**Kick-off memo: cleaning robot for hotel rooms**

A hotel group wants robots to help its housekeepers clear tables, put things away and wipe surfaces. It buys by tender for many houses at once, so price, upkeep by the hotels' own technicians and open interfaces all count. We are to develop a wheeled humanoid service robot with two arms, hands and a head. The rooms stay as they are. We expect to build 120 a year. It is a middle-priced product, and cost weighs as much as performance.

**Work**
- Each hand carries 3 kg at full reach and takes things up to 80 mm wide.
- The hands reach anything from 500 to 2000 mm above the floor, 250 mm beyond the front of the base.
- It runs 8 hours on one charge, from a 48 V supply.
- Other tools must fit the wrist: ISO 9409-1-31.5-4-M5.

**Getting about**
- It passes a clear doorway of 700 mm, and stands no taller than 1650 mm when it travels.
- It travels at 1 m/s.
- It takes ramps of 1:12 and door sills of 12 mm.
- It weighs no more than 80 kg, so that two people can help it over a step.

**People**
- Guests and children come close. ISO 13482 applies.
- An emergency stop works without any computer. Nothing may drop when it is pressed, and staff must then be able to push the robot away.
- Where parts of the body close on each other, 25 mm stays free for a finger.
- No cable hangs where it can catch, except for short loops at the hands.

**Upkeep**
- Staff wipe it daily with a damp cloth.
- A technician reaches the fuses without taking off body covers, apart from one service panel.

Processes, suppliers and all else are open.

**Design reasoning**

**What the room asks of the arms**

From shoulder to grip I make the arm 813 mm long. The hardest static case is that arm held level with 3 kg in the hand. The load gives 3 × 9.81 × 0.813 = 24 Nm at the shoulder, and the arm's own weight adds about 19 Nm by estimate. At the elbow, 536 mm from the grip, the load gives 16 Nm and the arm about 7. At the wrist pitch axis, 289 mm from the grip, it is 8.5 and 1.4.

I therefore draw three joint sizes, rated at 45, 25 and 10 Nm. They face 43, 23 and 9.9 Nm, which is close for an estimated arm weight. The twisting joints see the same moments when the next joint is bent square, so each gets its neighbour's size.

**Raising the shoulders**

With the shoulders at 1086 mm, a hand at 2000 mm would need an arm of 914 mm. The shoulders must therefore rise. A hinged waist is one way, but 35 kg of torso, arms and load leaning 0.4 m forward asks 137 Nm, three times the largest arm joint, and moves the weight toward the toe. I take a vertical lift of 400 mm.

Its 16 x 5 ball screw carries about 340 N, which needs 0.3 Nm; the 200 W motor gives 0.64. A ball screw runs back under load, so the motor has a brake. Two size 15 rails with four blocks guide the carriage. Arms stretched forward tip it with about 120 Nm. Over a block spacing of 100 mm that is 600 N a block, which is little for this size.

Column, mast and spine are cut from one 100 x 50 mm section in 6063-T6, with screw bosses in its corners. Two gussets box the column's foot to the chassis.

**Shoulders that swing forward**

A hand at 500 mm, with the shoulder at 1086, reaches 563 mm forward. From shoulders fixed at the sides that ends 180 mm past the toe, which is too short. Shoulders mounted further forward would reach, but would keep the arms' weight there all day. I add an eighth axis, a vertical swing at the root of each arm. At 45 degrees it brings the shoulder 148 mm forward, and the hand ends 329 mm past the toe. Folded, the same axis brings the shoulders inside the width of the base.

**Sixteen joints, one pattern**

The joints are the largest cost. Strain-wave gears are shorter and have less play, but sixteen of them would set the price. I use a compound planetary set of 112.8:1 with a frameless motor. At 75% efficiency the 45 Nm joint needs 45 / 112.8 / 0.75 = 0.53 Nm from its motor. One crossed-roller bearing takes the tilting load, and a lip seal keeps damp out.

Each joint has a spring-applied brake. On the large one, 0.6 Nm at the rotor holds 0.6 × 112.8 = 68 Nm, above its 45 Nm rating.

Housings and end bells are turned from 6061-T6 and rotor shafts from C45 steel, with ground bearing seats. The links are milled from 7075-T6 bar and angle. At this volume castings would not repay their tooling.

**Wheels that stay on the floor**

Two 170 mm hub motors drive the robot. On a 1:12 ramp 75 kg pulls back with 61 N, or 2.6 Nm a wheel; each is rated at 6. If drive wheels and four castors were all fixed to one frame, the drive wheels would hang free at the foot of a ramp. So each shares a rocker with a rear castor. The pivot lies 52 mm behind the wheel and 85 mm ahead of the castor's swivel, which leaves about two thirds of the load on the wheel when the castor trails. The rocker swings at least 9.7 degrees each way before it meets the chassis.

**A hand that holds when the power fails**

A lead screw moves a nut, the nut swings two cranks, and parallel bars keep the fingers square from 0 to 90 mm. The nut's 250 N gives at worst 125 × 16.2 / 54.8 = 37 N a finger. With a friction of 0.5 on rubber pads that holds 37 N, against 29 N for the load. That margin is too thin over people, so under a heavy load the controller clenches the nut with the drive's 500 N peak, which holds 74, and on glasses with less. The M4 thread locks itself, so the hand needs no brake. A separate 608 bearing takes the thrust off the gearhead.

**Stopping without software**

The stop button opens a two-channel safety relay. It cuts the supply of arms, lift and neck at once, and their brakes close. The wheels first brake under control, then lose power after 0.8 s. A key switch in the back of the base opens the wheel brakes, so that staff can push the robot.

**Leads inside the limbs**

Every joint is hollow. One lead with 48 V and CAN runs from driver to driver down the arm and shows only as a loop at the hand. A tube fixed to each output keeps it off the spinning rotor. Between base and torso two energy chains bend the 8 mm trunks at a radius of 70 mm, nearly nine diameters.

**Skins for 120 a year**

Injection moulds for a torso this size are out of proportion to 120 sets. The large covers are vacuum-formed in ABS, 2.4 to 2.9 mm thick. They part into front and back halves and have 3 degrees of draft. The small ones, with their bosses and undercuts, are sintered in PA12; the visor is printed in tinted resin. Plates and brackets are laser-cut, and bent where needed.

**Building it and opening it again**

The chassis gets its column, rockers, wheels and electrics first. The lift drive comes as a bench unit, then rails, mast and the shoulder plate with both swing joints. The column's sleeve goes on before the covers of base and torso, and all of them before the arms below the shoulder. Each arm is built outward, and its lead is threaded joint by joint. The head comes near the end and the back panel last. That panel has four screws and covers the arms' main fuses and plugs.

**Check against the brief**

- Load of 3 kg at full reach: not shown. Each joint size passes by less than a tenth, on an estimated arm weight and an assumed gear efficiency of 75%, and only with the load's centre at the grip. The wrist is tightest, with 9.9 of 10 Nm, and a load held further out exceeds its rating. Its joints need more torque, and shoulder and elbow must be worked out again with the weight that this adds. The arm must be weighed and the gears' efficiency measured. The grip counts on a friction of 0.5 at the pads, which is to be tested.
- Opening of 80 mm: met, 90.
- Reach: met, 329 mm past the toe at 500 mm height and 395 at 2000.
- Eight hours: missed in steady work, else to be tested, and at risk. The battery's 48 V × 30 Ah allows 180 W. Two computers at 40 W and all arm brakes held open at 70 W leave 30 W for everything else. The controller therefore closes an arm's brakes whenever it rests. Working motors still need more, so a larger battery must be sized from a day's power budget.
- Tool flange: met, four M5 threads on a 31.5 mm circle.
- Doorway: met, 560 mm over the base with the arms folded in front.
- Travelling height: met, 1460 mm.
- Speed: met, 1 m/s, but only forward with the lift down and the arms folded. Otherwise it is held to 0.2 m/s.
- Ramp: met for steady travel. With the lift up, both hands loaded and the castors turned in, it tips at an estimated 5.4 degrees, and the ramp has 4.8. That margin is small and must be tested. On slopes the controller therefore keeps the lift down and the arms in, which raises the 5.4 degrees to 8.8. Downhill, an emergency stop from 1 m/s in 0.7 s acts like another 8.3 degrees. Tipping ahead under it has to be worked out, and the speed on ramps set to suit. A guest's push has still to be worked out to size a larger stance, for which doorway and reach leave at most 140 mm in width and 79 in front.
- Sill of 12 mm: missed from rest, else to be tested. The rockers have the travel, but a 63 mm front castor needs a push of 1.3 times its load to climb from rest, and a 50 mm rear one 1.6. On half the wheel's load that takes a tyre friction of 0.8, and more because the pull itself lightens the wheel on its rocker. Both must grow, and as the rear one already fills the 68 mm under its rocker, rocker and chassis must make room.
- Mass: met as drawn, to be checked again with the larger battery and castors and the stronger wrist. I budgeted 60 kg; the parts as designed come nearer 69. That leaves 11 under the limit of 80, and the present battery alone weighs 9.8.
- Emergency stop: met for arms, lift, head, hands and wheels. Without a brake the head could sink, so both neck servos have a spring-applied one: 0.1 Nm at the rotor holds 0.1 × 30 = 3 Nm, above their 2 Nm rating. ISO 13482 is to be tested.
- Finger room: missed in places. There are 26 mm in front of the swung arm and 27 between the guide in the hem and the pedestal. A torso tail that filled the pedestal's notch would leave 6 beside it, so it is narrower and leaves 26. But there are only about 20 at the inmost wall of the shoulder pocket, and the crooks of shoulder, elbow and wrist close, as does the gap between chin and neck. At the pocket the swing joints creep with limited force, and at the notch the lift does. Pocket and covers must be cut back and the joints stopped sooner, until 25 mm stays free.
- Cables: met, they run inside body, chains and limbs, with loops only at the hands.
- Damp cloth: to be tested.
- Fuses: met for the arms' main fuses, behind the back panel once the lift is run up 100 mm. The wrists' sit out of reach on the elbows' driver boards, so they are electronic and reset themselves when the supply is switched off and on. Missed for the base's, which lie under its covers. They must become breakers in its back wall, and their places and leads have to be worked out.
- Price: not costed. Quotes are needed before release, first for the joints.
- Open interfaces: flange, CAN and USB are standard, but the commands have still to be specified.
- Upkeep by the hotels' technicians: not shown. Leads are soldered to the joints' boards, so changing a whole joint has to be tried.

The model that follows doesn't yet have the larger stance, castors and battery, the stronger wrist, the rest of the finger room or the base's breakers. These, the test of the grip and the other open sums and tests hold up its release.

design.py (build123d, millimetres) builds the pieces and their assembly, and ends with product, the parts list, where each made piece names the folder of its shop programs. Its other words: bodies: what moves as one, the first standing still; joins: how the copies of a body hold; joints: a tree, each at 0 in the pose drawn; stops: copies that meet at the end of a range; loops: pins that close a linkage; couples: gears, screws, belts and cables; rolls: how it runs on the floor; cables: drawn only; order: each copy with the way it comes from, and how far; show: about six seconds of the product at work; along: threaded on before the wire is fixed; yearly: how many are made in a year; spec: the ratings, loads, sizes and flows of such a product; drives: what moves each axis; tools: tool points with their payload. Part 1 of 5:

FILE: design.py
"""Wheeled humanoid service robot: two drive wheels, a lift, two arms of eight axes with link grippers, and a pan and tilt head."""

import math
from dataclasses import dataclass
from functools import cache

from build123d import *


# ---------------------------------------------------------------- pose: the robot faces +Y, its right is +X
RIGHT, LEFT = 1, -1
FRONT, BACK, WHOLE = 1, -1, 2
HAND = {RIGHT: "Right", LEFT: "Left"}
LIFT_TRAVEL, LIFTED = 400, 40
NOD, NOD_RANGE = 15, (-20, 50)
ARM_POSE = {RIGHT: (31, 35, 34, -10, 62, 16, -20, 44), LEFT: (45, 27, 43, -10, 93, -74, 11, 55)}  # from the hanging arm
ARM_AXES = (("swing", -10, 60, 90), ("shoulder pitch", -170, 170, 120), ("shoulder roll", -10, 120, 120), ("arm twist", -150, 150, 150),
            ("elbow", 0, 135, 150), ("forearm twist", -150, 150, 180), ("wrist pitch", -90, 90, 180), ("wrist yaw", -60, 60, 180))  # name, range, degrees a second

# ---------------------------------------------------------------- body skins: z, half width, back, front, fullness behind and in front, widest line
PARTING, DRAFT = -15, 3  # formed covers part in a front and a back half
TORSO = tuple((*row, PARTING) for row in (
    (530, 117, -134, 137, 4.6, 3.8), (660, 123, -147, 142, 4.0, 3.7), (760, 138, -160, 150, 3.3, 3.3), (860, 153, -170, 156, 2.8, 3.1),
    (950, 164, -175, 155, 2.6, 3.0), (1020, 166, -173, 143, 2.5, 2.9), (1080, 151, -164, 125, 2.4, 2.8), (1140, 137, -148, 110, 2.4, 2.8),
    (1180, 133, -119, 106, 2.6, 3.1), (1195, 112, -101, 84, 2.5, 2.6), (1207, 78, -80, 64, 2.2, 2.2), (1228, 14, -30, 0, 2, 2)))
BASE = tuple((*row, PARTING) for row in (
    (0, 280, -270, 338, 4.5, 5.5), (140, 280, -270, 338, 4.5, 5.5),  # the plinth, squared off over wheels and castors
    (250, 262, -270, 272, 2.5, 2.6), (300, 258, -264, 270, 2.5, 2.6), (330, 240, -244, 252, 2.5, 2.6),
    (358, 196, -202, 208, 2.5, 2.6), (388, 153, -163, 168, 3.0, 2.9), (430, 130, -142, 147, 4.0, 3.5), (500, 121, -136, 139, 4.5, 3.8),
    (640, 118, -134, 136, 4.6, 3.8)))
NECK = ((1201, 88, -91, 74, 2.2, 2.2, -17), (1207, 76, -78, 63, 2.2, 2.2, -15), (1222, 58, -59, 54, 2.1, 2.1, -6), (1245, 49, -49, 49, 2, 2, -1),
        (1270, 46, -46, 46, 2, 2, 0), (1284, 46, -46, 46, 2, 2, 0), (1296, 44, -44, 44, 2, 2, 0), (1306, 40, -40, 40, 2, 2, 0))
HEAD = ((1250, 54, -50, 58, 2.2, 2.2, 6), (1285, 62, -57, 92, 2.2, 2.2, 10), (1320, 69, -64, 109, 2.2, 2.2, 12), (1360, 77, -79, 119, 2.2, 2.2, 14),
        (1400, 79, -87, 122.5, 2.2, 2.2, 15), (1435, 76, -82, 122, 2.2, 2.2, 14), (1465, 63, -69, 102, 2.1, 2.1, 10), (1487, 41, -45, 65, 2, 2, 6),
        (1496, 22, -22, 36, 2, 2, 5), (1499, 7, -3, 14, 2, 2, 5))
TORSO_WALL, BASE_WALL, SLEEVE_WALL, COVER_WALL = 2.9, 2.6, 2.4, 1.6
SEAM, PARTING_GAP = 0.5, 0.2
COLLAR_Z, HEM_Z, TAIL_Z, RIM_Z, SKIRT_Z = 1207, 676, 570, 597, 35
TAIL = ((46, TAIL_Z - 6), (66, 580, 30), (76, HEM_Z, 12))  # x, z and corner radius; 26 stay free beside it in the notch, for fingers
NOTCH = ((80, 457, 12), (102, RIM_Z + 8))
PANEL = ((40, TAIL_Z - 20), (92, 860, 1400), (88, 1030, 90), (58, 1078, 48))
PANEL_SCREWS = ((43, 1064), (74, 855))
RECESS = ((200, 1178), (80, 1178, 42), (80, 1079, 44), (138, 1079, 20), (166, 1051, 12), (200, 1051))
RECESS_FRONT = 56  # the recess's round end on the chest
POCKET, POCKET_Z = ((126, -90), (126, 77), (54, 77, 6), (30, 35), (30, -90)), (1079, 1170)  # its front wall stays 26 off the arm at full swing, for fingers
SILL_CENTRE, SILL_R, SILL_TOP = (-12, 1215), 150, 1075  # y and z, radius and upper end of the arc that blunts the liner's lower edge behind the shell
NECK_LAND = 1  # the neck's flare ends in an upright rim
STOP_Z, RESET_Z, STOP_STROKE = 1152, 1106, 4
PORT_X, PORT_Z = 35, 282  # main switch and charging socket, with the wheel brakes' release between them
SONARS, SONAR_Z = ((-222, 1.2), (0, 0.1), (222, 1.2)), 124  # ultrasonic sensors in the base's back: x, and what its curve adds at the nut
SCAN_SLOT, EYE_SLOT = (0, 147, 380, 22), (0, 250, 106, 36)  # x, z, length and height in the front of the base
VENTS = tuple((x, z, 50, 7) for x in (-100, 100) for z in (190, 204, 218, 232))
SLEEVE_Z, SLEEVE_HALF = (258, HEM_Z + LIFT_TRAVEL - LIFTED - 4), 108
GUIDE_GAP, GUIDE_LIP, GUIDE_FLOOR, GUIDE_HEIGHT, GUIDE_SCREW = 1.5, 12, 3, 12, (115.5, PARTING + 8)  # hem guides
SLEEVE_END, SLEEVE_CORNER, SLEEVE_SCREW_X = {FRONT: 119, BACK: -125}, {FRONT: 68, BACK: 52}, 30
SLEEVE_STAY_Z = 480
STRIP, STRIP_LAP, STRIP_Z, STRIP_SCREW = 4, 16, 240, (9, 252)  # seam strips in the base; y from the seam and z of the lower screw
RIM_COLLAR, RIM_EAR, RIM_PLAY, RIM_SCREW = (RIM_Z - 14, RIM_Z - 2), 3, 0.3, (111.3, PARTING + STRIP_SCREW[0])
JAW_LINE = ((-120, 1310), (34, 1267), (130, 1262))  # y, z
FACE_LINE = ((22, 1255), (62, 1300, 60), (69, 1345, 80), (61, 1381, 10), (20, 1405, 40), (3, 1430, 40), (4, 1480, 60), (14, 1510))
VISOR_LINE = ((-10, 1473), (76, 1423, 60), (140, 1385))
VISOR_WIDTH, VISOR_FOOT = 96, 1352  # the visor's front
TEMPLE_SLOT = ((16, 1421), (62, 1393), 4)

# ---------------------------------------------------------------- threads
PITCH = {2: 0.4, 3: 0.5, 4: 0.7, 5: 0.8, 6: 1, 8: 1.25, 12: 1, 22: 1.5}
CLEAR = {2: 2.4, 3: 3.4, 4: 4.5, 5: 5.5, 6: 6.6, 8: 9}
CAP_HEAD = {2: 3.8, 3: 5.5, 4: 7, 5: 8.5, 6: 10, 8: 13}
KEY = {2: 1.5, 3: 2.5, 4: 3, 5: 4, 6: 5, 8: 6}
PLAY, LEAD_IN = 0.04, 0.4  # on the diameter of a pilot; chamfer
BEARING_FIT, JOURNAL_FIT, SQUEEZE = 0.02, 0.01, 0.3  # G7 seat, k5 journal, rubber in a hole
DOWEL = 3


# ---------------------------------------------------------------- joint modules
@dataclass(frozen=True)
class Module:
    """One size of hollow joint. Its output face is z = 0, and all but the pilot lies behind it."""
    d: int
    screw: int
    circle: int  # bolt circle of the case
    out_circle: int
    pilot: int
    hub: int  # width of the link on the output
    bearing: int  # lengths along the axis, from the output backward
    gear: int
    motor: int
    tail: int
    stator: int
    rotor: int
    journal: int
    seat: int
    ball: str
    bore: int
    nose: int
    bay: int
    board: int
    mounts: tuple
    outs: tuple
    sides: tuple  # angles of the tapped holes for the covers
    offset: int  # of the output face from the limb's centre line, in a cross joint
    cable: int
    watts: int
    rated: int
    peak: int
    brake: float  # Nm at the rotor: it holds the rated load, and slips below the peak or to a firm push on the hand
    tooth: float  # module of the gears
    room: int  # bore of the fixed ring round the output ring
    cheek: float  # of the planet carrier
    sun_seat: int
    brake_screw: int
    gear_grams: tuple  # of sun, fixed ring, carrier and output ring

    @property
    def brake_length(self):
        return self.tail - ENCODER_ROOM

    @property
    def brake_z(self):
        return self.mount_z - self.brake_length

    @property
    def gear_z(self):
        return -self.bearing - self.gear

    @property
    def motor_z(self):
        return self.gear_z - self.motor

    @property
    def mount_z(self):
        return self.motor_z - BELL_FLANGE

    @property
    def board_z(self):
        return self.mount_z - self.tail


BELL_FLANGE, BALL_WIDTH, SPIGOT, PILOT_HEIGHT = 5, 4, 1, 3
PLANETS, SUN_TEETH, PLANET_TEETH, TOOTH_STEP, GEAR_GAP = 6, 31, 23, 1, 0.3  # the planets' second step and the output ring have one tooth fewer
RING_TEETH = SUN_TEETH + 2 * PLANET_TEETH
RATIO = 2 * PLANET_TEETH * (RING_TEETH - TOOTH_STEP) / (SUN_TEETH * TOOTH_STEP)  # 112.8 from sun to output ring, with the other ring fixed and the carrier free
# The case-hardened teeth mesh over 7, 4.5 and 3 mm. With 1.4 times its share on one planet, a root bears 200 to 250 MPa at the rating and under 490 at the peak.
EFFICIENCY = 0.75  # stators this short give 0.54, 0.3 and 0.12 Nm
WAVE_GAP = 0.5
ENCODER_ROOM, BRAKE_HUB, LEAD_HOLE, PLUG_HOLE = 6, 0.4, 3.2, 5.5
PCB, CAP_HEIGHT, CAP_POST = 1.6, 7.4, 5
BOARD_LAND, BOARD_RELIEF = 2.5, 0.8  # the board lies on the end bell by a margin that has no copper
LARGE = Module(d=80, screw=4, circle=71, out_circle=36, pilot=22, hub=46, bearing=12, gear=20, motor=19, tail=20, stator=60, rotor=37, journal=20, seat=27,
               ball="6704", bore=12, nose=62, bay=49, board=60, mounts=(25, 90, 135), outs=(30, 90, 150), sides=(67.5,), offset=30, cable=4, watts=200, rated=45, peak=100,
               brake=0.6, tooth=0.75, room=64, cheek=1.5, sun_seat=17, brake_screw=16, gear_grams=(14, 300, 121, 126))
MIDDLE = Module(d=70, screw=3, circle=62, out_circle=32, pilot=20, hub=40, bearing=11, gear=15, motor=17, tail=13, stator=50, rotor=30, journal=17, seat=23,
                ball="6703", bore=10, nose=55, bay=42, board=54, mounts=(35, 90, 145), outs=(30, 90, 150), sides=(67.5, 135), offset=27, cable=4, watts=120, rated=25, peak=50,
                brake=0.3, tooth=0.65, room=55, cheek=1.5, sun_seat=15, brake_screw=10, gear_grams=(8, 150, 88, 63))
SMALL = Module(d=56, screw=3, circle=49, out_circle=24, pilot=14, hub=32, bearing=9, gear=11, motor=15, tail=13, stator=38, rotor=22, journal=12, seat=18,
               ball="6701", bore=7, nose=43, bay=32, board=42, mounts=(30, 90, 150), outs=(45, 135), sides=(67.5,), offset=22, cable=3, watts=50, rated=10, peak=18,
               brake=0.13, tooth=0.5, room=42, cheek=1, sun_seat=12, brake_screw=10, gear_grams=(3, 78, 40, 32))
ARM_MODULES = (MIDDLE, LARGE, LARGE, MIDDLE, MIDDLE, SMALL, SMALL, SMALL)
OUT_SCREW, OUT_SEAT = {LARGE: 20, MIDDLE: 20, SMALL: 16}, {LARGE: 9, MIDDLE: 9, SMALL: 7}  # length of the output's screws; the link under their heads
OUT_THREAD, OUT_DOWEL, DOWEL_DEPTH, DOWEL_ROOM = 5, 14, 3, 0.5

# ---------------------------------------------------------------- arm links: X runs along the limb, Z is the axis of its cross joint
SWING_X, SWING_Y, SHOULDER_Z, SWING_DROP = 64, -45, 1126, 41
LENGTHS = (130, 80, 132, 145, 142, 105, 70, 43)  # from each axis or output face to the next; the last ends at the tool flange
SEATS, RINGS = tuple(OUT_SEAT[j] for j in ARM_MODULES), (17, 9, 14, 9, 13, 7, 7, 7)  # thickness of each link on its output, and under what it carries
FACING, INSIDE_R, FLARE_R = 1, 6, 9  # the stock is this much thicker; radii of milled inside corners
SADDLES = {1: (44, 50, 30), 3: (38.5, 43, 96), 5: (31, 36, 66)}  # bore, outside and length of each tube
SADDLE_STEPS = {1: (28, 23.5), 3: (70, 20.5), 5: (64, 12)}  # where its top steps down, and to what level, under the next link's cheek
WINDOWS = {1: (20, 16), 3: (84, 16), 5: (55, 12)}  # place and diameter of the hole that the lead's plugs pass
BEAMS = {0: (42, 20), 2: (54, 14), 4: (44, 14)}  # width and depth of the swing, upper arm and forearm links
CUP_GAP, CUP_WALL, CUP_END = 0.2, 2, 8  # a saddle's ring has a wall half round its joint
BEAM_START, BEAM_CHAMFER, GROOVE, PLUG_WINDOW = 6, 4.5, 8, {2: (20, 24), 4: (20, 20)}
EDGE_SCREW_X, SWING_SCREW, RING_SCREW, CROSS_CORNER = 20, (24, -32), {2: 10, 4: 5}, (39, 51.5)
FLANGE_D, FLANGE_CIRCLE, FLANGE_BORE, FLANGE_DOWEL = 40, 31.5, 20, 5  # ISO 9409-1-31.5-4-M5


def barrel(x, way, radius, low, high):
    """Rows that close a cover in a round-edged barrel about the cross axis at x."""
    rows = []
    for turn in (0, 20, 38, 54, 68, 80):
        crown = (1 - math.sin(math.radians(turn)) ** 5) ** 0.2
        rows.append((x + way * radius * math.sin(math.radians(turn)), radius * math.cos(math.radians(turn)), low * crown, high * crown, 5 - turn / 36, 5 - turn / 36, 0))
    return rows[::way]


BARREL = {LARGE: 45, MIDDLE: 40, SMALL: 33}
COVERS = (  # x, half width, low, high, fullness below and above, widest line
    ((-32, 8, -37, -4, 3, 2.4, -20), (-24, 23, -43, 2, 4, 3, -19), (0, 33, -45, 5, 5, 3.5, -18), (25, 35, -45, 14, 5, 3, -14), (48, 42, -45, 40, 4.5, 2.4, -3),
     (66, 43, -45, 43, 4, 2.1, 0), (82, 43, -45, 43, 3.6, 2, 0), (110, 43, -44, 43, 2.2, 2, 0), (134, 43, -43, 43, 2, 2, 0)),
    ((-4, 43, -43, 43, 2, 2, 0), (12, 43, -44, 43, 2.1, 2, 0), (42, 44, -57, 43, 2.8, 2.6, 0), *barrel(LENGTHS[1], 1, BARREL[LARGE], -59.5, 46)),
    (*barrel(0, -1, BARREL[LARGE], -43, 47), (48, 45, -43, 47, 2.4, 3.6, 0), (86, 44, -43, 47, 2, 3.6, 0), (136, 42, -42, 42, 2, 2, 0)),
    ((-4, 41, -41, 41, 2, 2, 0), (70, 40, -43, 39, 2.5, 2.3, 0), (112, 40, -46, 39, 3.8, 3.2, 0), *barrel(LENGTHS[3], 1, BARREL[MIDDLE], -47, 40)),
    (*barrel(0, -1, BARREL[MIDDLE], -36, 44.5), (52, 38, -35, 44.5, 2.5, 3.6, 0), (102, 35.5, -34, 44.5, 2.1, 3.1, 0), (146, 33, -33, 33, 2, 2, 0)),
    ((-4, 32, -32, 32, 2, 2, 0), (45, 32, -38, 31, 2.7, 2.3, 0), (78, 33, -42, 32, 3.8, 3.2, 0), *barrel(LENGTHS[5], 1, BARREL[SMALL], -43.5, 33)),
    ((-33, 29, -7, 7, 3, 3, 0), (-24, 35, -23, 23, 4.5, 4.5, 0), (0, 36, -34, 33, 5, 5, 0), (40, 36, -43, 33, 5, 5, 0), *barrel(LENGTHS[6], 1, BARREL[SMALL], -43.5, 33)),
    (*barrel(0, -1, BARREL[SMALL], -27, 36), (24, 31, -26, 36, 3, 4.5, 0), (47, 29, -24, 33, 2.5, 4, 0)))
ELBOW_SCOOP = (13, 16)  # angle and offset of the facet that lets the forearm fold
CHEEK_DROP, SWEEP_GAP = 3.3, 1

# ---------------------------------------------------------------- gripper: X from the tool flange, the fingers open along Y
PALM_BLOCK, PALM_HALF, PALM_THICK, CHEEK_THICK, BAR_THICK, BAR_WIDTH, SIDE_PLAY = 63, 31, 34, 13, 6, 9, 0.2
CRANK_PIVOT, GUIDE_PIVOT, BAR_LENGTH, LEVER, LEVER_NOSE, PIN = (PALM_BLOCK + 15, 25), (PALM_BLOCK + 35, 10), 55, 18, 5, 4
GRIP_MIDDLE, GRIP_SWING, GRIP_POSE = 21, 26, 1  # angles of the bars
NUT_LENGTH, NUT_HALF, NUT_WAIST, PALM_NOTCH = 11, 9.8, 4, (5, 6)
GRIP_DRIVER, GRIP_DRIVER_X, GRIP_DRIVER_SCREWS = (44, 20, 8), 23, ((15, 0), (38, 0))
GRIP_PLUG, GRIP_SOCKET = (6.5, 9, 12), (5, 5)  # diameter, height and tail of the lead's angled plug; diameter and depth of its socket in the driver
GRIP_MOTOR_D, GRIP_ENCODER, GRIP_MOTOR, GRIP_GEARHEAD, GRIP_SHAFT, GRIP_FLAT = 22, 5, 32, 20, (4, 7), 0.5
GRIP_MOTOR_END, SPINDLE_END = GRIP_MOTOR + GRIP_GEARHEAD, PALM_BLOCK + 30
THRUST_BEARING, THRUST_X, SPINDLE_COLLAR, PALM_BORE = (8, 22, 7), GRIP_MOTOR_END + 1.5, 11, 13  # 608
FINGER_TIP, FINGER_FACE, PAD_SIZE = 43, -3.2, (34, 12, 2)
HOOD_END, HOOD_SCREW_X, PALM_END, GRIP_CENTRE = (PALM_BLOCK + x for x in (30, 22, 41, 113))

# ---------------------------------------------------------------- neck and head frame
NECK_PLATE_Z, NECK_PLATE, TILT_Z, NECK_TOP = 1172, 6, 1284, 1300
SERVO_D, SERVO_LENGTH, SERVO_CIRCLE, HORN_CIRCLE, HORN_D, SERVO_BORE, BUSH_D = 46, 40, 36, 24, 31, 13, 15  # the bores pass a USB-C plug
BRACKET, BRACKET_R, HEAD_PLATE, HEAD_POST = 4, 4, 3, 12
HEAD_PLATE_Y, HEAD_PLATE_Z, HEAD_FLANGE_Z, CAMERA_Z = 22, (70, 164), (92, 128), 150
CAMERA, CAMERA_HOLES = (90, 25, 25), 45
FACE_POST, FACE_GRIP, SKULL_LUG, LENS_WINDOW = (28, 80), 4, (39, 115), (86, 36)

# ---------------------------------------------------------------- base and lift
CHASSIS_Z, CHASSIS, EDGE_BREAK = 96, 10, 0.3
CHASSIS_PLAN = ((208, -248, 40), (208, -203, 4), (164, -195, 8), (164, -82, 4), (132, -82, 8), (132, -46, 8), (208, -46, 4), (208, -26, 8), (120, -10, 12),
                (120, 70, 20), (198, 104, 12), (225, 216, 20), (225, 278, 14), (166, 314, 20), (60, 318, 100))
CHASSIS_WINDOWS = (  # x, y, length and width; the first gives the battery air
    (0, -169, 244, 98), (0, -63, 60, 36), (0, -14, 60, 26), (174, 170, 36, 64), (0, 237, 56, 62), (-107, 264, 100, 56), (107, 264, 100, 56))
DECK_Z, DECK_HOLE, DECK_BORE = CHASSIS_Z + CHASSIS, (-74, 30), 24
WHEEL_D, WHEEL_WIDTH, TRACK, AXLE_D, AXLE_BLOCK, AXLE_BLOCK_X = 170, 48, 480, 16, (36, 50, 42), 146.9
AXLE_Y, HUB_SHOULDER, HUB_AXLE = -60, 34, 38
PIVOT_Y, PIVOT_Z, PIVOT_PIN, PIVOT_BUSH = -112, 68, (80, 24, 4), (18, 12, 24, 1)  # the pin's length, head and its height; the bush's seat, length, flange and its thickness
ROCKER_WIDTH, ROCKER_TAIL, ROCKER_NOSE, ROCKER_BOSS = 40, (-107, 10), (82, 14), 15  # from the pivot: the corners that meet the chassis
ROCKER_X = TRACK / 2 - HUB_SHOULDER - ROCKER_WIDTH / 2
CASTER_AT = {FRONT: (195, 246, CHASSIS_Z), BACK: (ROCKER_X, -197, PIVOT_Z)}
CASTER_D, CASTER_TRAIL, CASTER_HOLES = {FRONT: 63, BACK: 50}, {FRONT: 20, BACK: 17}, 40
CASTER_RACE, CASTER_CROWN, CASTER_PIN, CASTER_STEM = {FRONT: 36, BACK: 32}, {FRONT: -18, BACK: -15}, 8, (8, 12)
PROFILE, PROFILE_WALL, PROFILE_BOSS = (100, 50), 3, 14  # one extrusion serves column, mast and spine
COLUMN_Y, COLUMN_TOP, MAST_Y, MAST_Z, SPINE_Y = -63, 920, 23, 375, -15
RAIL_X, RAIL_Z, RAIL_PITCH, RAIL_HOLES, RAIL_HEIGHT, BLOCK_Z, BLOCK_HOLES = 42, 330, 60, 10, 28, (MAST_Z + 35, MAST_Z + 135), 26  # size 15 profile rail
RAIL_WIDTH, BLOCK_WIDTH, SEAT_DEPTH, SKIM, SEAT_SLACK = 15, 34, 1.5, 0.5, 0.5  # the seats go deeper than the section's bow and twist
COLUMN_FACE = COLUMN_Y + PROFILE[1] / 2
RAIL_Y = COLUMN_FACE - SEAT_DEPTH
CARRIAGE, CARRIAGE_SIZE, MAST_FACED, MAST_SCREW_Z = 10, (124, 170), 172, (MAST_Z + 60, MAST_Z + 160)
DRIVE_Z, DRIVE_PLATE, TOP_PLATE, NUT_PLATE, SHOULDER_PLATE = 260, 10, 8, 10, 12
SCREW_Y, LEAD, SCREW_FOOT, SCREW_SHOULDER, SCREW_END = 78, 5, DRIVE_Z - 36, DRIVE_Z + 19, 10
MOTOR_Z, MOTOR_SIZE, MOTOR_CIRCLE, MOTOR_PILOT, MOTOR_FLANGE, MOTOR_SHAFT = DRIVE_Z - 78, (60, 124), 70, 50, 8, (14, 30)  # 60 mm servo flange
SUPPORT_SEAT, SUPPORT_CIRCLE, SUPPORT_FLANGE, COUPLING, SCREW_KEY = 36, 50, 10, (30, 40), (3, 10)
END_BEARING, END_BEARING_Z = (10, 19, 5), COLUMN_TOP + 1.5
GUSSET, GUSSET_Y, GUSSET_LEVELS = 8, (COLUMN_Y - PROFILE[1] / 2, 100), (DECK_Z + 42, DRIVE_Z - 28)
GUSSET_WINDOWS = (((-30, 126, 8), (66, 126, 8), (-30, 226, 8)), ((-8, 240, 8), (82, 146, 8), (82, 240, 8)))
BUFFERS, BUFFER_HEIGHT = ((-30, 23), (22, -13)), COLUMN_TOP - MAST_Z - CARRIAGE_SIZE[1] - LIFT_TRAVEL + LIFTED
POST_LENGTH = MAST_Z - NUT_PLATE - LIFTED - BUFFER_HEIGHT - DRIVE_Z - DRIVE_PLATE
SHOULDER_TOP = SHOULDER_Z - SWING_DROP + MIDDLE.mount_z
MAST_TOP = SHOULDER_TOP - SHOULDER_PLATE
TRUNK, THIN_TRUNK, SPINE_BORE, SPINE_HOLES, MAST_HOLE_Z, TRUNK_HOLE = 8, 4, 16, (1066, 1088, 1110), 552, (0, 15)
CHAIN, CHAIN_ROOM, CHAIN_R, CHAIN_END, CHAIN_SCREWS = (22, 18), (15, 13), 70, 36, ((0, 8), (0, -8))  # width and height, outside and inside; bend radius; length of an end link
CHAIN_X, CHAIN_FIXED_Z, CHAIN_MOVING_Z, CHAIN_BEND_Z = 80, 635, 465, 420
CHAIN_Y = [(COLUMN_Y + MAST_Y) / 2 + way * CHAIN_R for way in (-1, 1)]
HOLDER, HOLDER_HEIGHT, HOLDER_SCREW, HOLDER_Y, HOLDER_Z = 12, 8, 14, COLUMN_FACE - PROFILE_BOSS / 2, (370, 555)
TRAY, TRAY_X, TRAY_Z, TRAY_HALF = 3, (90, 114, 236), 184, 86
SKIRT_SCREW_X, SKIRT_SCREW_Z, STAY_Z = (-160, -58, 58, 160), 124, 249
POWER_BOARD, POWER_AT, HUB_BOARD, HUB_AT, SPACER = (104, 76), (-176, -43), (100, 40), (0, -98.5), 6
POWER_PLUGS = {"battery": (-32, -26), "contactors": (-40, 0), "wheels": (-12, -31), "24 V": (5, -31), "12 V": (22, -31), "resistor": (42, 8), "lift": (-8, 31), "torso": (18, 31)}
HUB_PLUGS = {"supply": (-12, 0), "data": (14, 2), RIGHT: (35, -5), LEFT: (-35, -5), "neck": (-10, 14), "stop": (10, 14)}  # the fuses stand along the rear edge, at the hatch


# ================================================================ modelling helpers
def site(at, out, x=None):
    """A place on a face; its Z points out of the face, toward a screw's head."""
    return Location(Plane(at, x_dir=x, z_dir=out))


def up(points, z):
    return [Pos(x, y, z) for x, y in points]


def down(points, z):
    return [site((x, y, z), (0, 0, -1), (1, 0, 0)) for x, y in points]


def polar(d, angles):
    return [(d / 2 * math.cos(math.radians(a)), d / 2 * math.sin(math.radians(a))) for a in angles]


def both(angles):
    return [way * a for a in angles for way in (1, -1)]


def grid(across, along, at=(0, 0)):
    return [(at[0] + i * across / 2, at[1] + k * along / 2) for i in (-1, 1) for k in (-1, 1)]


def mirrored(points):
    """An outline that is symmetric about its second axis, from its right half."""
    return [*points, *((-p[0], *p[1:]) for p in reversed(points))]


def outline(points):
    """A face in XY through corners (x, y) or (x, y, radius)."""
    edges, ends = [], []
    for before, corner, after in zip((points[-1], *points), points, (*points[1:], points[0])):
        at = Vector(corner[:2])
        a, b = (Vector(before[:2]) - at).normalized(), (Vector(after[:2]) - at).normalized()
        half, radius = math.radians(a.get_angle(b)) / 2, corner[2] if len(corner) > 2 else 0
        ends.append((at + a * radius / math.tan(half), at + b * radius / math.tan(half)))
        if radius:
            edges.append(Edge.make_three_point_arc(ends[-1][0], at + (a + b).normalized() * radius * (1 / math.sin(half) - 1), ends[-1][1]))
    return facing_up(edges + [Edge.make_line(a[1], b[0]) for a, b in zip(ends, (*ends[1:], ends[0]))])


def facing_up(edges):
    face = Face(Wire(edges))
    return face if face.normal_at().Z > 0 else -face


def prism(face, axis, start, end):
    """A face drawn along X (as y, z), Y (as x, z) or Z (as x, y)."""
    plane, way = {"X": (Plane.YZ, Vector(1, 0, 0)), "Y": (Plane.XZ, Vector(0, 1, 0)), "Z": (Plane.XY, Vector(0, 0, 1))}[axis]
    return Solid.extrude(Pos(way * start) * (plane * face), way * (end - start))


def block(x=(-600, 600), y=(-600, 600), z=(-600, 1800)):
    return Solid.make_box(*(abs(b - a) for a, b in (x, y, z)), Plane((min(x), min(y), min(z))))


def rod(at, d, start, end):
    """A cylinder along the Z of a site."""
    return at * Solid.make_cylinder(d / 2, abs(end - start), Plane((0, 0, min(start, end))))


def chamfered(profile):
    """Corners (r, z) or (r, z, chamfer), with the chamfers worked out."""
    points = []
    for before, corner, after in zip((profile[-1], *profile), profile, (*profile[1:], profile[0])):
        at = Vector(corner[:2])
        points += [at + (Vector(p[:2]) - at).normalized() * corner[2] for p in (before, after)] if len(corner) > 2 else [at]
    return [(p.X, p.Y) for p in points]


def turned(profile):
    return Solid.revolve(Plane.XZ * outline(chamfered(profile)), 360, Axis.Z)


def ring(inner, outer, start, end):
    return turned([(inner / 2, start), (outer / 2, start), (outer / 2, end), (inner / 2, end)])


def cut(*solids):
    add(list(solids), mode=Mode.SUBTRACT)


def keep(solid):
    add(solid, mode=Mode.INTERSECT)


def drill(sites, d, depth):
    cut(*(rod(at, d, 0, -depth) for at in sites))


def tap(sites, d, depth):
    """Blind tapped holes; the core hole runs four pitches further."""
    core, floor = (d - PITCH[d]) / 2, -depth - 4 * PITCH[d]
    cut(*(at * turned([(0, 0), (d / 2, 0), (d / 2, -depth), (core, -depth), (core, floor), (0, floor - 0.6 * core)]) for at in sites))


def countersink(sites, d, depth):
    """Holes for ISO 10642 heads."""
    head, hole = 1.12 * d, CLEAR[d] / 2
    cut(*(at * turned([(0, 1), (head + 1, 1), (hole, hole - head), (hole, -depth), (0, -depth)]) for at in sites))


def bore(at, d, depth):
    """A fitting bore with its lead-in."""
    cut(at * turned([(0, 0), (d / 2 + LEAD_IN, 0), (d / 2, -LEAD_IN), (d / 2, -depth), (0, -depth)]))


def bent(corners, thickness, radius):
    """The section of a sheet that lies left of a line with square corners."""
    ways = [(Vector(b) - Vector(a)).normalized() for a, b in zip(corners, corners[1:])]
    near, far = [], []
    for corner, a, b in zip(corners, (ways[0], *ways), (*ways, ways[-1])):
        turn = a.cross(b).Z
        across = Vector(corner) + Vector(0, 0, 1).cross(a + b if turn else a) * thickness
        near.append((*corner, (radius + thickness * (turn > 0)) * abs(turn)))
        far.append((across.X, across.Y, (radius + thickness * (turn < 0)) * abs(turn)))
    return outline(near + far[::-1])


# ---------------------------------------------------------------- sculpted skins
def stations(rows, step):
    """Rows at even steps, on curves that pass through the given rows and never overshoot them."""
    runs = [math.hypot(b[0] - a[0], max(abs(v - u) for u, v in zip(a[1:4], b[1:4]))) for a, b in zip(rows, rows[1:])]
    rates = [[(v - u) / h for u, v in zip(a, b)] for a, b, h in zip(rows, rows[1:], runs)]
    slopes = [rates[0], *([2 * p * q / (p + q) if p * q > 0 else 0 for p, q in zip(a, b)] for a, b in zip(rates, rates[1:])), rates[-1]]
    out, count = [], 6 * max(round(sum(runs) / step / 6), 2) + 1  # at these counts a loft stays cubic
    for i in range(count + 1):
        s, k = i * sum(runs) / count, 0
        while k < len(runs) - 1 and s > runs[k]:
            s, k = s - runs[k], k + 1
        t, h = s / runs[k], runs[k]
        out.append([(1 + 2 * t) * (1 - t) ** 2 * a + t * (1 - t) ** 2 * h * p + t * t * (3 - 2 * t) * b + t * t * (t - 1) * h * q
                    for a, b, p, q in zip(rows[k], rows[k + 1], slopes[k], slopes[k + 1])])
    return out


def girths(rows, step, half):
    """For each station, the point of its section at an angle. A formed half leans in from the parting by its draft."""
    def girth(row, lean):
        along, width, low, high, n_low, n_high, mid = row

        def point(turn):
            c, s = math.cos(turn), math.sin(turn)
            n, reach = (n_high, high - mid) if s > 0 else (n_low, mid - low)
            r = (abs(c) ** n + abs(s) ** n) ** (-1 / n)
            return Vector(along, (width - lean * reach * r * (abs(s) if half == WHOLE else half * s)) * r * c, mid + reach * r * s)
        return point

    even = stations(rows, step)
    return [girth(row, math.tan(math.radians(DRAFT)) * min(math.hypot(1, (b[1] - a[1]) / (b[0] - a[0])), 1.5))
            for row, a, b in zip(even, even[:1] * 2 + even, even[2:] + even[-1:] * 2)]


@cache
def skin(rows, depth=0, step=8, upright=False, half=0, count=36):
    """A smooth solid through the rows, along X or upright; with a depth, what lies so far under its surface."""
    net = [[point((k + 3.5) * math.tau / count) for k in range(count)] for point in girths(rows, step, half)]
    wires = []
    for i, loop in enumerate(net):
        before, after = net[max(i - 1, 0)], net[min(i + 1, len(net) - 1)]
        loop = [p - (loop[(k + 1) % count] - loop[k - 1]).cross(after[k] - before[k]).normalized() * depth for k, p in enumerate(loop)]
        if i in (0, len(net) - 1):
            loop = [Vector(sum(q.X for q in loop) / count, p.Y, p.Z) for p in loop]
        wires.append(Wire([Edge.make_spline([Vector(p.Y, p.Z, p.X) if upright else p for p in loop], periodic=True, parameters=list(range(count + 1)))]))
    return Solid.make_loft(wires)


def on_skin(rows, half, x, z):
    """The site on the front or back of an upright skin at x and z."""
    def spot(across, height):
        below, above = next((a, b) for a, b in zip(loops, loops[1:]) if b(0).X > height)
        share, low, high = (height - below(0).X) / (above(0).X - below(0).X), 0, half * math.pi
        for _ in range(30):
            p = below(turn := (low + high) / 2) * (1 - share) + above(turn) * share
            low, high = (turn, high) if p.Y > across else (low, turn)
        return Vector(p.Y, p.Z, p.X)

    loops = girths(rows, 4, half)
    out = (spot(x, z + 4) - spot(x, z - 4)).cross(spot(x + 4, z) - spot(x - 4, z)) * half
    return site(spot(x, z), out, Vector(0, 0, 1).cross(out))


def torso_skin(half, depth=0):
    return skin(TORSO, depth, 16, True, half)


def base_skin(half, depth=0):
    return skin(BASE, depth, 20, True, half, 48)


def head_skin(depth=0):
    return skin(HEAD, depth, 12, True)


# ================================================================ joint modules
def mount_holes(j):
    return polar(j.circle, both(j.mounts))


def case_holes(j):
    return polar(j.circle, (0, 180))


def out_holes(j):
    return polar(j.out_circle, both(j.outs))


def board_holes(j):
    return polar(j.board - 6, (90, -90))


def brake_holes(j):
    return polar(j.bay - 6, (90, -90))


def side_sites(j, angles):
    """Where cover screws enter the ring gear."""
    return [site((x, y, -j.bearing - j.gear / 2), (x, y, 0)) for x, y in polar(j.d, both(angles))]


def case_screw(j):
    """Length of the two screws that hold a module together, and the level of their heads."""
    length = 5 * ((-j.mount_z - j.screw - 2) // 5)
    return length, j.mount_z + 0.5 + length


def housing_profile(j):
    front, back, wall = j.gear_z, j.motor_z, j.gear_z - BALL_WIDTH
    return [(j.seat / 2 - 1, front + SPIGOT), ((j.stator - PLAY) / 2, front + SPIGOT, 0.3), ((j.stator - PLAY) / 2, front), (j.d / 2, front, LEAD_IN),
            (j.d / 2, back, LEAD_IN), (j.stator / 2, back, LEAD_IN), (j.stator / 2, wall), (j.seat / 2, wall, 0.3), (j.seat / 2, front), (j.seat / 2 - 1, front)]


def make_housing(j):
    with BuildPart() as housing:
        add(turned(housing_profile(j)))
        drill(up(mount_holes(j) + case_holes(j), j.gear_z), CLEAR[j.screw], j.motor)
    return housing.part


def bell_profile(j):
    front, seat, land = j.motor_z + SPIGOT, j.motor_z + SPIGOT - BALL_WIDTH - WAVE_GAP, j.board / 2 - BOARD_LAND
    return [(j.seat / 2, front, 0.3), ((j.stator - PLAY) / 2, front, 0.3), ((j.stator - PLAY) / 2, j.motor_z), (j.d / 2, j.motor_z, LEAD_IN), (j.d / 2, j.mount_z, LEAD_IN),
            ((j.nose - PLAY) / 2, j.mount_z), ((j.nose - PLAY) / 2, j.board_z, 0.5), (land, j.board_z), (land, j.board_z + BOARD_RELIEF),
            (j.bay / 2, j.board_z + BOARD_RELIEF, LEAD_IN), (j.bay / 2, j.mount_z), (j.seat / 2 - 1, j.mount_z), (j.seat / 2 - 1, seat), (j.seat / 2, seat)]


def lead_hole(j):
    """Where the motor's leads pass the end bell and the brake's rim: straight behind the winding, clear of the rotor and the code wheel."""
    return polar(j.bay - 4.5, [135])[0]


def brake_lead(j):
    """Where the brake's lead and plug pass the board, as the board is drawn."""
    return polar(j.bay - 5, [140])[0]


def outlet_pads(j):
    """Where plus and minus of the lead to the next joint are soldered into the board."""
    return [(2.6 - j.bay / 2, y) for y in both([-0.58 * j.cable])]


def make_end_bell(j):
    with BuildPart() as bell:
        add(turned(bell_profile(j)))
        drill(up(mount_holes(j), j.motor_z), CLEAR[j.screw], BELL_FLANGE)
        drill(up(case_holes(j), j.motor_z), j.screw, BELL_FLANGE)
        drill(up([lead_hole(j)], j.motor_z + SPIGOT), LEAD_HOLE, BELL_FLANGE + SPIGOT)
        tap(down(board_holes(j), j.board_z), 2, 5)
        drill(up(brake_holes(j), j.motor_z + SPIGOT), 2, BELL_FLANGE + SPIGOT)
    return bell.part


def hub_bore(seat):
    """Ground H6, and tight on the ground seat by a 500th."""
    return seat + JOURNAL_FIT - seat / 500


def shaft_profile(j, stock=0):
    front, back, inside, hub = gear_levels(j)[1], j.board_z + 4, j.bore / 2 + 1.25, (j.rotor - PLAY) / 2 - 3
    journal, seat = ((d + JOURNAL_FIT) / 2 + stock for d in (j.journal, j.sun_seat))
    first, second, collar = j.gear_z - BALL_WIDTH, j.motor_z + SPIGOT, j.journal / 2 + 1
    shoulder = [(seat, j.gear_z - GEAR_GAP), (journal, j.gear_z - GEAR_GAP, 0.3)] * (seat < journal)
    return [(inside, front), (seat, front, 0.3), *shoulder, (journal, first), (collar, first), (collar, first - 0.5), (hub + 1, first - 0.5), (hub + 1, first - 1.5),
            (hub, first - 1.5), (hub, second + 1, 0.3), (collar, second + 1), (collar, second), (journal, second), (journal, back, 0.3), (inside, back)]


def make_rotor_shaft(j):
    with BuildPart() as shaft:
        add(turned(shaft_profile(j)))
    return shaft.part


def tube_profile(j):
    inside, head, back = j.bore / 2, (j.pilot - PLAY) / 2, j.board_z + 1.5
    return [(inside, PILOT_HEIGHT, 1.5), (head, PILOT_HEIGHT, 0.5), (head, boss_z(j), LEAD_IN), (inside + 1, boss_z(j)), (inside + 1, back, 0.3), (inside, back, LEAD_IN)]


def make_cable_tube(j):
    """Pilot for the next link; it shields the cable from the rotor and carries the output's encoder ring back to the board."""
    with BuildPart() as tube:
        add(turned(tube_profile(j)))
    return tube.part


def make_driver_board(j):
    with BuildPart() as board:
        with BuildSketch():
            Circle(j.board / 2)
            Circle(j.bore / 2 + 0.5, mode=Mode.SUBTRACT)
            with Locations(*board_holes(j)):
                Circle(1.1, mode=Mode.SUBTRACT)
            with Locations(brake_lead(j)):
                Circle(PLUG_HOLE / 2, mode=Mode.SUBTRACT)
            with Locations(*outlet_pads(j)):
                Circle(0.55 if j is SMALL else 0.95, mode=Mode.SUBTRACT)
        extrude(amount=PCB)
    return board.part


def make_joint_cap(j):
    posts = up(board_holes(j), CAP_HEIGHT)
    with BuildPart() as cap:
        add(turned([(0, CAP_HEIGHT), (j.board / 2, CAP_HEIGHT, 0.5), (j.board / 2, 0), (j.board / 2 - 1, 0), (j.board / 2 - 1, CAP_HEIGHT - 1), (0, CAP_HEIGHT - 1)]))
        cut(block((j.board / 2 - 12, j.board)))  # open over the sockets, for a finger
        add([rod(at, 5.6, 0, -CAP_HEIGHT) for at in posts])
        add([block((-2.8 * j.cable, -1.7 * j.cable), (way * j.cable / 2, way * (j.cable / 2 + 1)), (1.9, CAP_HEIGHT)) for way in (1, -1)])  # these keep the lead's twist off its solder joints
        drill(posts, CLEAR[2], CAP_HEIGHT)
        drill(posts, 4.2, CAP_HEIGHT - CAP_POST)
        cut(*(block((-2.1, 2.1), (y, 2 * y), (CAP_POST, CAP_HEIGHT)) for _, y in board_holes(j)))
    return cap.part


def race(j, gap):
    """The V of the crossed rollers, from front to back."""
    r, mid = j.hub / 2 + 1 + gap, -j.bearing / 2 - 1
    return [(r, mid + 2), (r + 2, mid), (r, mid - 2)]


def make_output_bearing_outer(j):
    spigot = j.room / 2 + 1
    with BuildPart() as outer:
        add(turned([(j.hub / 2 + 4, -1), (j.hub / 2 + 4, -3), (j.hub / 2 + 1.1, -3), *race(j, 0.1), (j.hub / 2 + 1.1, 1 - j.bearing), (spigot, 1 - j.bearing),
                    (spigot, -j.bearing), (j.d / 2, -j.bearing), (j.d / 2, -1, LEAD_IN)]))
        drill(up(mount_holes(j), 0), j.screw, j.bearing)
        drill(up(case_holes(j), 0), CLEAR[j.screw], j.bearing)
        drill(up(case_holes(j), 0), CAP_HEAD[j.screw] + 0.3, -case_screw(j)[1])
    return outer.part


def boss_z(j):
    """The output gear's tapped boss reaches so far into the bearing's inner ring."""
    return OUT_SEAT[j] - OUT_SCREW[j] + OUT_THREAD


def boss_d(j):
    return j.hub - 3


def make_output_bearing_inner(j):
    seat, well = j.pilot / 2, boss_d(j) / 2
    with BuildPart() as inner:
        add(turned([(seat, 0), (j.hub / 2 + 1, 0, LEAD_IN), *race(j, 0), (j.hub / 2 + 1, 1 - j.bearing), (well, 1 - j.bearing, 0.3), (well, boss_z(j)), (seat, boss_z(j))]))
        drill(up(out_holes(j), 0), CLEAR[j.screw], j.bearing)
        drill(up(polar(j.out_circle, [0]), 0), DOWEL - 0.02, j.bearing)
    return inner.part


def make_lip_seal(j):
    """Its lip is drawn as it lies on the ring."""
    r = j.hub / 2 + 1
    with BuildPart() as seal:
        add(turned([(r + 3 + SQUEEZE / 2, -1), (r + 0.8, -1), (r, -2), (r, -2.6), (r + 1.2, -1.8), (r + 2, -1.8), (r + 2, -3), (r + 3 + SQUEEZE / 2, -3)]))
    return seal.part


def gear_levels(j):
    """The back of the output ring's web, the step of the planets, and the carrier's rear end."""
    web, rear = -j.bearing - 1, j.gear_z + SPIGOT + GEAR_GAP
    return web, (web + rear) / 2 - GEAR_GAP, rear


def make_ring_gear(j):
    """The fixed ring, in mesh with the planets' first step. All gears are drawn to their pitch circles."""
    pilot, pitch, room, split = j.stator / 2, j.tooth * RING_TEETH / 2 + 0.05, j.room / 2, gear_levels(j)[1]
    with BuildPart() as gear:
        add(turned([(room, 0.9 - j.bearing), (room + 0.98, 0.9 - j.bearing, 0.3), (room + 0.98, -j.bearing), (j.d / 2, -j.bearing), (j.d / 2, j.gear_z),
                    (pilot, j.gear_z, LEAD_IN), (pilot, j.gear_z + SPIGOT + GEAR_GAP), (pitch, j.gear_z + SPIGOT + GEAR_GAP), (pitch, split), (room, split)]))
        drill(up(mount_holes(j) + case_holes(j), -j.bearing), CLEAR[j.screw], j.gear)
        drill(side_sites(j, j.sides), 3, 6.5)
    return gear.part


def make_output_gear(j):
    """The second ring, in mesh with the planets' second step. The link's screws and dowel reach through the bearing into its boss."""
    (web, split, _), inside, rim, pitch = gear_levels(j), j.bore / 2 + 1.3, j.room / 2 - GEAR_GAP, j.tooth * (RING_TEETH - TOOTH_STEP) / 2 + 0.05
    top, boss, face = boss_z(j), (boss_d(j) - PLAY) / 2, 1 - j.bearing - GEAR_GAP
    with BuildPart() as gear:
        add(turned([(inside, top), (boss, top, 0.3), (boss, face), (rim, face), (rim, split + GEAR_GAP), (pitch, split + GEAR_GAP), (pitch, web), (inside, web)]))
        drill(up(out_holes(j), top), j.screw, top - web)
        drill(up(polar(j.out_circle, [0]), top), DOWEL + 0.02, DOWEL_DEPTH + DOWEL_ROOM)
    return gear.part


def make_planet_carrier(j):
    """The free carrier, with its stepped planets between two cheeks, as one piece."""
    (web, split, rear), orbit, width = gear_levels(j), j.tooth * (SUN_TEETH + PLANET_TEETH), j.tooth * PLANET_TEETH * 0.6
    front = web - GEAR_GAP
    with BuildPart() as carrier:
        add([ring(orbit - 3, orbit + 3, rear, front), *(ring(orbit - width, orbit + width, z, z + j.cheek) for z in (rear, front - j.cheek))])
        for teeth, start, end in ((PLANET_TEETH, rear + j.cheek, split), (PLANET_TEETH - TOOTH_STEP, split, front - j.cheek)):
            with BuildSketch(Plane.XY.offset(start)):
                with PolarLocations(orbit / 2, PLANETS):
                    Circle(j.tooth * teeth / 2)
            extrude(amount=end - start)
    return carrier.part


def make_sun_gear(j):
    """Its hub is pressed up to the front bearing's inner ring, with the shaft's other end on an anvil."""
    (_, split, rear), r, hub, pitch = gear_levels(j), hub_bore(j.sun_seat) / 2, j.journal / 2 + 0.9, j.tooth * SUN_TEETH / 2 - 0.05
    with BuildPart() as sun:
        add(turned([(r, j.gear_z, 0.3), (hub, j.gear_z), (hub, rear), (pitch, rear), (pitch, split, 0.3), (r, split)]))
    return sun.part


def make_stator(j):
    front, back = j.gear_z - BALL_WIDTH, j.motor_z + SPIGOT + 0.3
    with BuildPart() as stator:
        add(turned([(j.rotor / 2 + 2, front), ((j.stator - PLAY) / 2, front, 1), ((j.stator - PLAY) / 2, back, 1), (j.rotor / 2 + 2, back),
                    (j.rotor / 2 + 0.5, back + 1.5), (j.rotor / 2 + 0.5, front - 1.5)]))
    return stator.part


def make_rotor(j):
    """It is bonded against the shaft's shoulder."""
    with BuildPart() as rotor:
        add(ring(j.rotor - 6, j.rotor, j.gear_z - BALL_WIDTH - 1.5, j.motor_z + SPIGOT + 1))
    return rotor.part


def make_ball_ring(inside, outside, width, outer):
    """One ring of a sealed ball bearing, standing on z = 0."""
    split = inside / 2 + 0.16 * (outside - inside) + 0.05 * outer
    way = [(split, width / 2 - 0.8), (split + 0.8, width / 2), (split, width / 2 + 0.8)]
    with BuildPart() as part:
        add(turned([(split, 0, 0.3), (outside / 2, 0, 0.3), (outside / 2, width, 0.3), (split, width, 0.3), *way[::-1]] if outer else
                   [(inside / 2, 0, 0.3), (split, 0), *way, (split, width), (inside / 2, width, 0.3)]))
    return part.part


def make_wave_washer(j):
    """Drawn flat, at its fitted height."""
    with BuildPart() as washer:
        add(ring(j.seat - 3, j.seat - 0.2, -WAVE_GAP, 0))
    return washer.part


def brake_watts(j):
    return {LARGE: 7, MIDDLE: 4, SMALL: 3}[j]


def brake_grip(j):
    """The brake under the heads of its screws."""
    return j.brake_screw - BELL_FLANGE


def make_brake(j):
    top, end, r, rim, slot_r, holes = j.mount_z, j.brake_z, j.journal / 2 + 2.3, (j.bay - 1) / 2, j.bay / 2 - 5.5, brake_holes(j)
    with BuildPart() as brake:
        add(turned([(r, top), (rim, top, 0.5), (rim, end), (r, end), (r, end + 1), (slot_r, end + 1), (slot_r, end + 2.4), (r, end + 2.4)]))
        drill(up(holes, top), CLEAR[2], j.brake_length)
        drill(down(holes, end), CAP_HEAD[2] + 0.3, j.brake_length - brake_grip(j))
        drill(up([lead_hole(j)], top), LEAD_HOLE + 1, j.brake_length)
    return brake.part


def make_brake_disc(j):
    """The hub is pressed up to the rear bearing's inner ring. The plate floats on its splines and finds its own gap; both are one piece."""
    r, nose, hub, stop, end = hub_bore(j.journal) / 2, j.journal / 2 + 0.9, j.journal / 2 + 2, j.motor_z + SPIGOT - BALL_WIDTH, j.brake_z - BRAKE_HUB
    with BuildPart() as disc:
        add(turned([(r, stop, 0.3), (nose, stop), (nose, j.mount_z - 1), (hub, j.mount_z - 1), (hub, end), (r, end)]))
        add(ring(j.journal + 3, j.bay - 11.6, j.brake_z + 2.3, j.brake_z + 1.1))
    return disc.part


def make_motor_encoder_ring(j):
    """An optical code wheel, so that the output's ring is the only magnet at the board. It is bonded against the brake's hub."""
    r, top, z = j.journal / 2, j.brake_z - BRAKE_HUB, j.board_z
    with BuildPart() as wheel:
        add(turned([(r + 0.02, top, 0.3), (r + 5.5, top), (r + 5.5, z + 2), (r + 2.5, z + 2), (r + 2.5, z + 4), (r + 0.02, z + 4)]))
    return wheel.part


def make_output_encoder_ring(j):
    with BuildPart() as magnet:
        add(ring(j.bore + 2 + PLAY, j.journal + 4, j.board_z + 1.5, j.board_z + 3.5))
    return magnet.part


# ================================================================ arm links, milled from bar and angle stock
INLINE = site((0, 0, 0), (1, 0, 0), (0, 0, 1))
FLIP = Rot(180, 0, 0)
FLANGE_PIN = Pos(0, FLANGE_CIRCLE / 2)
WRIST_TURN = Rot(-90, 0, 0)  # the wrist's second axis stands square to its first


def root_site(k):
    """In link k: the output face that carries it."""
    if k == 0:
        return Pos(0, 0, -SWING_DROP)
    cross = Pos(0, 0, ARM_MODULES[k].offset)
    return INLINE if k % 2 and k < 7 else WRIST_TURN.inverse() * cross if k == 6 else cross


def next_site(k):
    """In link k: the output face of the module that it carries, or the tool flange."""
    return Pos(LENGTHS[k], 0, 0) * (Pos(0, 0, ARM_MODULES[k + 1].offset) * Rot(0, 0, 180) if k in (1, 3, 5, 6) else INLINE)


def cover_angle(k):
    """The upper arm's screws lie on the side away from its cheek."""
    return ARM_MODULES[k + 1].sides[k == 2]


def link_cover_sites(k):
    """Tapped holes for the covers in link k."""
    j, seat = ARM_MODULES[k], SEATS[k]
    if k == 7:
        return [site((x, way * j.hub / 2, j.offset + seat / 2), (0, way, 0)) for way in (1, -1) for x in (18,)]
    carried = ARM_MODULES[k + 1]
    if k == 6:
        return [site((20, -j.offset - seat / 2, -j.hub / 2), (0, 0, -1))]
    if k == 0:
        return [site((SWING_SCREW[0], way * BEAMS[k][0] / 2, SWING_SCREW[1]), (0, way, 0)) for way in (1, -1)]
    if k in SADDLES:
        return [site((EDGE_SCREW_X, way * SADDLES[k][1] / 2, 0), (0, way, 0)) for way in (1, -1)]
    return [next_site(k) * site((x, y, carried.mount_z - RING_SCREW[k]), (x, y, 0)) for x, y in polar(carried.d, both([cover_angle(k)]))]

def link_holes(k):
    """Pilots, bolt circles, dowel hole and cover screws of link k."""
    j, seat, root = ARM_MODULES[k], SEATS[k], root_site(k) * FLIP
    bore(root if k % 6 else root_site(k) * Pos(0, 0, seat), j.pilot, seat)
    drill([root * at for at in up(out_holes(j), 0)], CLEAR[j.screw], seat)
    drill([root * Pos(j.out_circle / 2, 0)], DOWEL + 0.05, seat)
    if k == 7:
        bore(next_site(k), FLANGE_BORE, seat)
        drill([next_site(k) * at for at in up(flange_holes(), 0)], 5, seat)
        drill([next_site(k) * FLANGE_PIN], FLANGE_DOWEL - 0.02, seat)
    else:
        carried = ARM_MODULES[k + 1]
        bore(next_site(k) * Pos(0, 0, carried.mount_z), carried.nose, RINGS[k])
        drill([next_site(k) * at for at in up(mount_holes(carried), carried.mount_z)], CLEAR[carried.screw], RINGS[k])
    if 0 < k < 6:
        drill(link_cover_sites(k), 3, 11)
    else:
        tap(link_cover_sites(k), 3, 7)


def flange_holes():
    return polar(FLANGE_CIRCLE, both((45, 135)))


def lollipop(width, length, d, radius=INSIDE_R):
    """A disc at the origin on a stem that ends at x = -length, with milled corners between them."""
    centre = Vector(-math.sqrt((d / 2 + radius) ** 2 - (width / 2 + radius) ** 2), width / 2 + radius)
    touch, edges = centre.normalized() * d / 2, [Edge.make_line((-length, width / 2), (-length, -width / 2))]
    for way in (1, -1):
        edges += [Edge.make_line((-length, way * width / 2), (centre.X, way * width / 2)), Edge.make_tangent_arc((centre.X, way * width / 2), (1, 0), (touch.X, way * touch.Y))]
    return facing_up([*edges, Edge.make_three_point_arc(touch, (d / 2, 0), (touch.X, -touch.Y))])


def tongue(width, length):
    """A strip with a round end about the origin; it runs to x = length."""
    r = math.copysign(width / 2, length)
    corners = [(0, -r), (length, -r), (length, r), (0, r)]
    return facing_up([*(Edge.make_line(a, b) for a, b in zip(corners, corners[1:])), Edge.make_three_point_arc((0, r), (-r, 0), (0, -r))])


def slot(x, y, length, width):
    a, b, r = x - (length - width) / 2, x + (length - width) / 2, width / 2
    return facing_up([Edge.make_line((a, y - r), (b, y - r)), Edge.make_three_point_arc((b, y - r), (b + r, y), (b, y + r)),
                      Edge.make_line((b, y + r), (a, y + r)), Edge.make_three_point_arc((a, y + r), (a - r, y), (a, y - r))])


def oblong(x, y, length, width, radius):
    """A rectangle with round corners."""
    return Pos(x, y) * outline(mirrored([(length / 2, -width / 2, radius), (length / 2, width / 2, radius)]))


def saddle_plan(k):
    """The ring of a saddle link, and the block between it and the tube."""
    _, outside, tube = SADDLES[k]
    return Pos(LENGTHS[k], 0) * lollipop(outside + 0.6, LENGTHS[k] - tube, ARM_MODULES[k + 1].d + 2 * CUP_WALL, FLARE_R)


def saddle_mouth(k):
    """Diameter of the block's mouth round the cross joint, and where its two horns end."""
    d = ARM_MODULES[k + 1].d + 2 * CUP_GAP
    return d, math.ceil(LENGTHS[k] - math.sqrt(d ** 2 - SADDLES[k][0] ** 2) / 2 + 0.2)


def make_saddle_link(k):
    """Shoulder, elbow and wrist link: a tube whose closed foot sits on a twisting output. It ends in a saddle, whose ring carries the cross joint."""
    carried, seat, length, (inside, outside, tube), (step_x, level) = ARM_MODULES[k + 1], SEATS[k], LENGTHS[k], SADDLES[k], SADDLE_STEPS[k]
    face, (mouth, horns) = carried.offset + carried.mount_z, saddle_mouth(k)
    with BuildPart() as link:
        add([rod(INLINE, outside, 0, tube), prism(saddle_plan(k), "Z", face - seat, level)])
        cut(block((step_x, length), z=(level, outside)), block((horns, 2 * length), z=(0, outside)), block((length + CUP_END, 2 * length), z=(face, outside)))
        cut(rod(Pos(length, 0), mouth, face, outside))
        cut(rod(INLINE, inside, seat, 2 * length))
        drill([Pos(WINDOWS[k][0], 0)], WINDOWS[k][1], outside)
        link_holes(k)
    return link.part


def head_room(j):
    """Diameter of the recess for the heads of an output's screws."""
    return j.out_circle + CAP_HEAD[j.screw] + 1.5


def hub_recess(k):
    """Takes a beam down to its seat over the output."""
    j, at = ARM_MODULES[k], root_site(k) * Pos(0, 0, SEATS[k])
    cut(at * block((-j.d, BEAM_START), z=(0, 20)), rod(at, head_room(j), 0, 20))


def plug_z(j):
    return j.board_z - PCB - 3.2


def plug_window(k):
    """It lies in the beam over the mouth of the driver's socket, so that a finger pushes the flat plug straight in."""
    length, width = PLUG_WINDOW[k]
    back = LENGTHS[k] + ARM_MODULES[k + 1].mount_z - RINGS[k] - 0.5
    return oblong(back - length / 2, 0, length, width, 3.5)


def make_reach_link(k):
    """Upper arm and forearm link: a deep beam on a cross joint's output, grooved for the lead. The ring at its end carries the next joint."""
    j, carried, seat, (width, depth) = ARM_MODULES[k], ARM_MODULES[k + 1], SEATS[k], BEAMS[k]
    end, top = LENGTHS[k] + carried.mount_z, j.offset + depth
    with BuildPart() as link:
        add(prism(tongue(width, end), "Z", j.offset - FACING, top))
        add(prism(Rot(0, 0, -90) * lollipop(width, top, carried.d), "X", end - RINGS[k], end))
        chamfer(link.edges().filter_by(Axis.X).group_by(Axis.Z)[-1], BEAM_CHAMFER)
        cut(block((-j.d, j.d / 2 + 1), z=(0, j.offset)))
        hub_recess(k)
        cut(block((0, plug_window(k).center().X), both([GROOVE / 2]), (j.offset + seat, top)), prism(plug_window(k), "Z", 0, top))
        link_holes(k)
    return link.part


def make_tool_link():
    """The leg sits on the wrist's last output, and the foot is the tool flange."""
    j, seat, end = SMALL, SEATS[7], LENGTHS[7]
    with BuildPart() as link:
        add(prism(tongue(j.hub, end), "Z", j.offset - FACING, j.offset + seat))
        cut(block((-j.d, j.d / 2 + 1), z=(0, j.offset)))
        add(prism(Rot(0, 0, -90) * lollipop(j.hub, j.offset + seat, FLANGE_D), "X", end - seat, end))
        link_holes(7)
    return link.part


SWING_CRADLE = (LARGE.board + 2, LARGE.tail + 10)  # diameter and depth, for the shoulder joint's cap


def make_swing_link():
    """A deep beam on the swing output; it cradles the tail of the shoulder joint that its ring carries."""
    end, (width, depth) = LENGTHS[0] + LARGE.mount_z, BEAMS[0]
    with BuildPart() as link:
        add(prism(tongue(width, end), "Z", -SWING_DROP, depth - SWING_DROP))
        add(prism(Rot(0, 0, 90) * lollipop(width, SWING_DROP, LARGE.d), "X", end - RINGS[0], end))
        hub_recess(0)
        drill([INLINE * Pos(0, 0, end)], *SWING_CRADLE)
        link_holes(0)
    return link.part


def cross_plans():
    """The ring in x and y, and the hub in x and z."""
    j, length, (near, far) = SMALL, LENGTHS[6], CROSS_CORNER
    floor, edge = j.offset + j.mount_z - SEATS[6], -j.offset - SEATS[6]
    heel, side = near - INSIDE_R, -j.hub / 2
    flank, root = [(length + edge * 0.8, -edge * 0.6), (near, -8), (near, INSIDE_R - j.offset)], [(heel, -j.offset), (heel, edge), (length, edge)]
    ring_plan = facing_up([*(Edge.make_line(a, b) for run in (flank, root) for a, b in zip(run, run[1:])), Edge.make_tangent_arc(flank[-1], (0, -1), root[0]),
                           Edge.make_three_point_arc(root[-1], (length - edge, 0), flank[0])])
    gusset = outline([(0, 0), (0, side), (heel - 5, side, INSIDE_R), (heel, floor), (far, floor), (far, 0)])
    return ring_plan, (tongue(j.hub, far) + gusset).face()


def make_cross_link():
    """Joins the wrist's two axes: one leg lies on the pitch output, the other rings the yaw joint."""
    j, seat, (ring_plan, hub_plan) = SMALL, SEATS[6], cross_plans()
    with BuildPart() as link:
        add(prism(ring_plan, "Z", j.offset + j.mount_z - seat, j.offset + j.mount_z))
        add(prism(hub_plan, "Y", -j.offset - seat, -j.offset))
        link_holes(6)
    return link.part
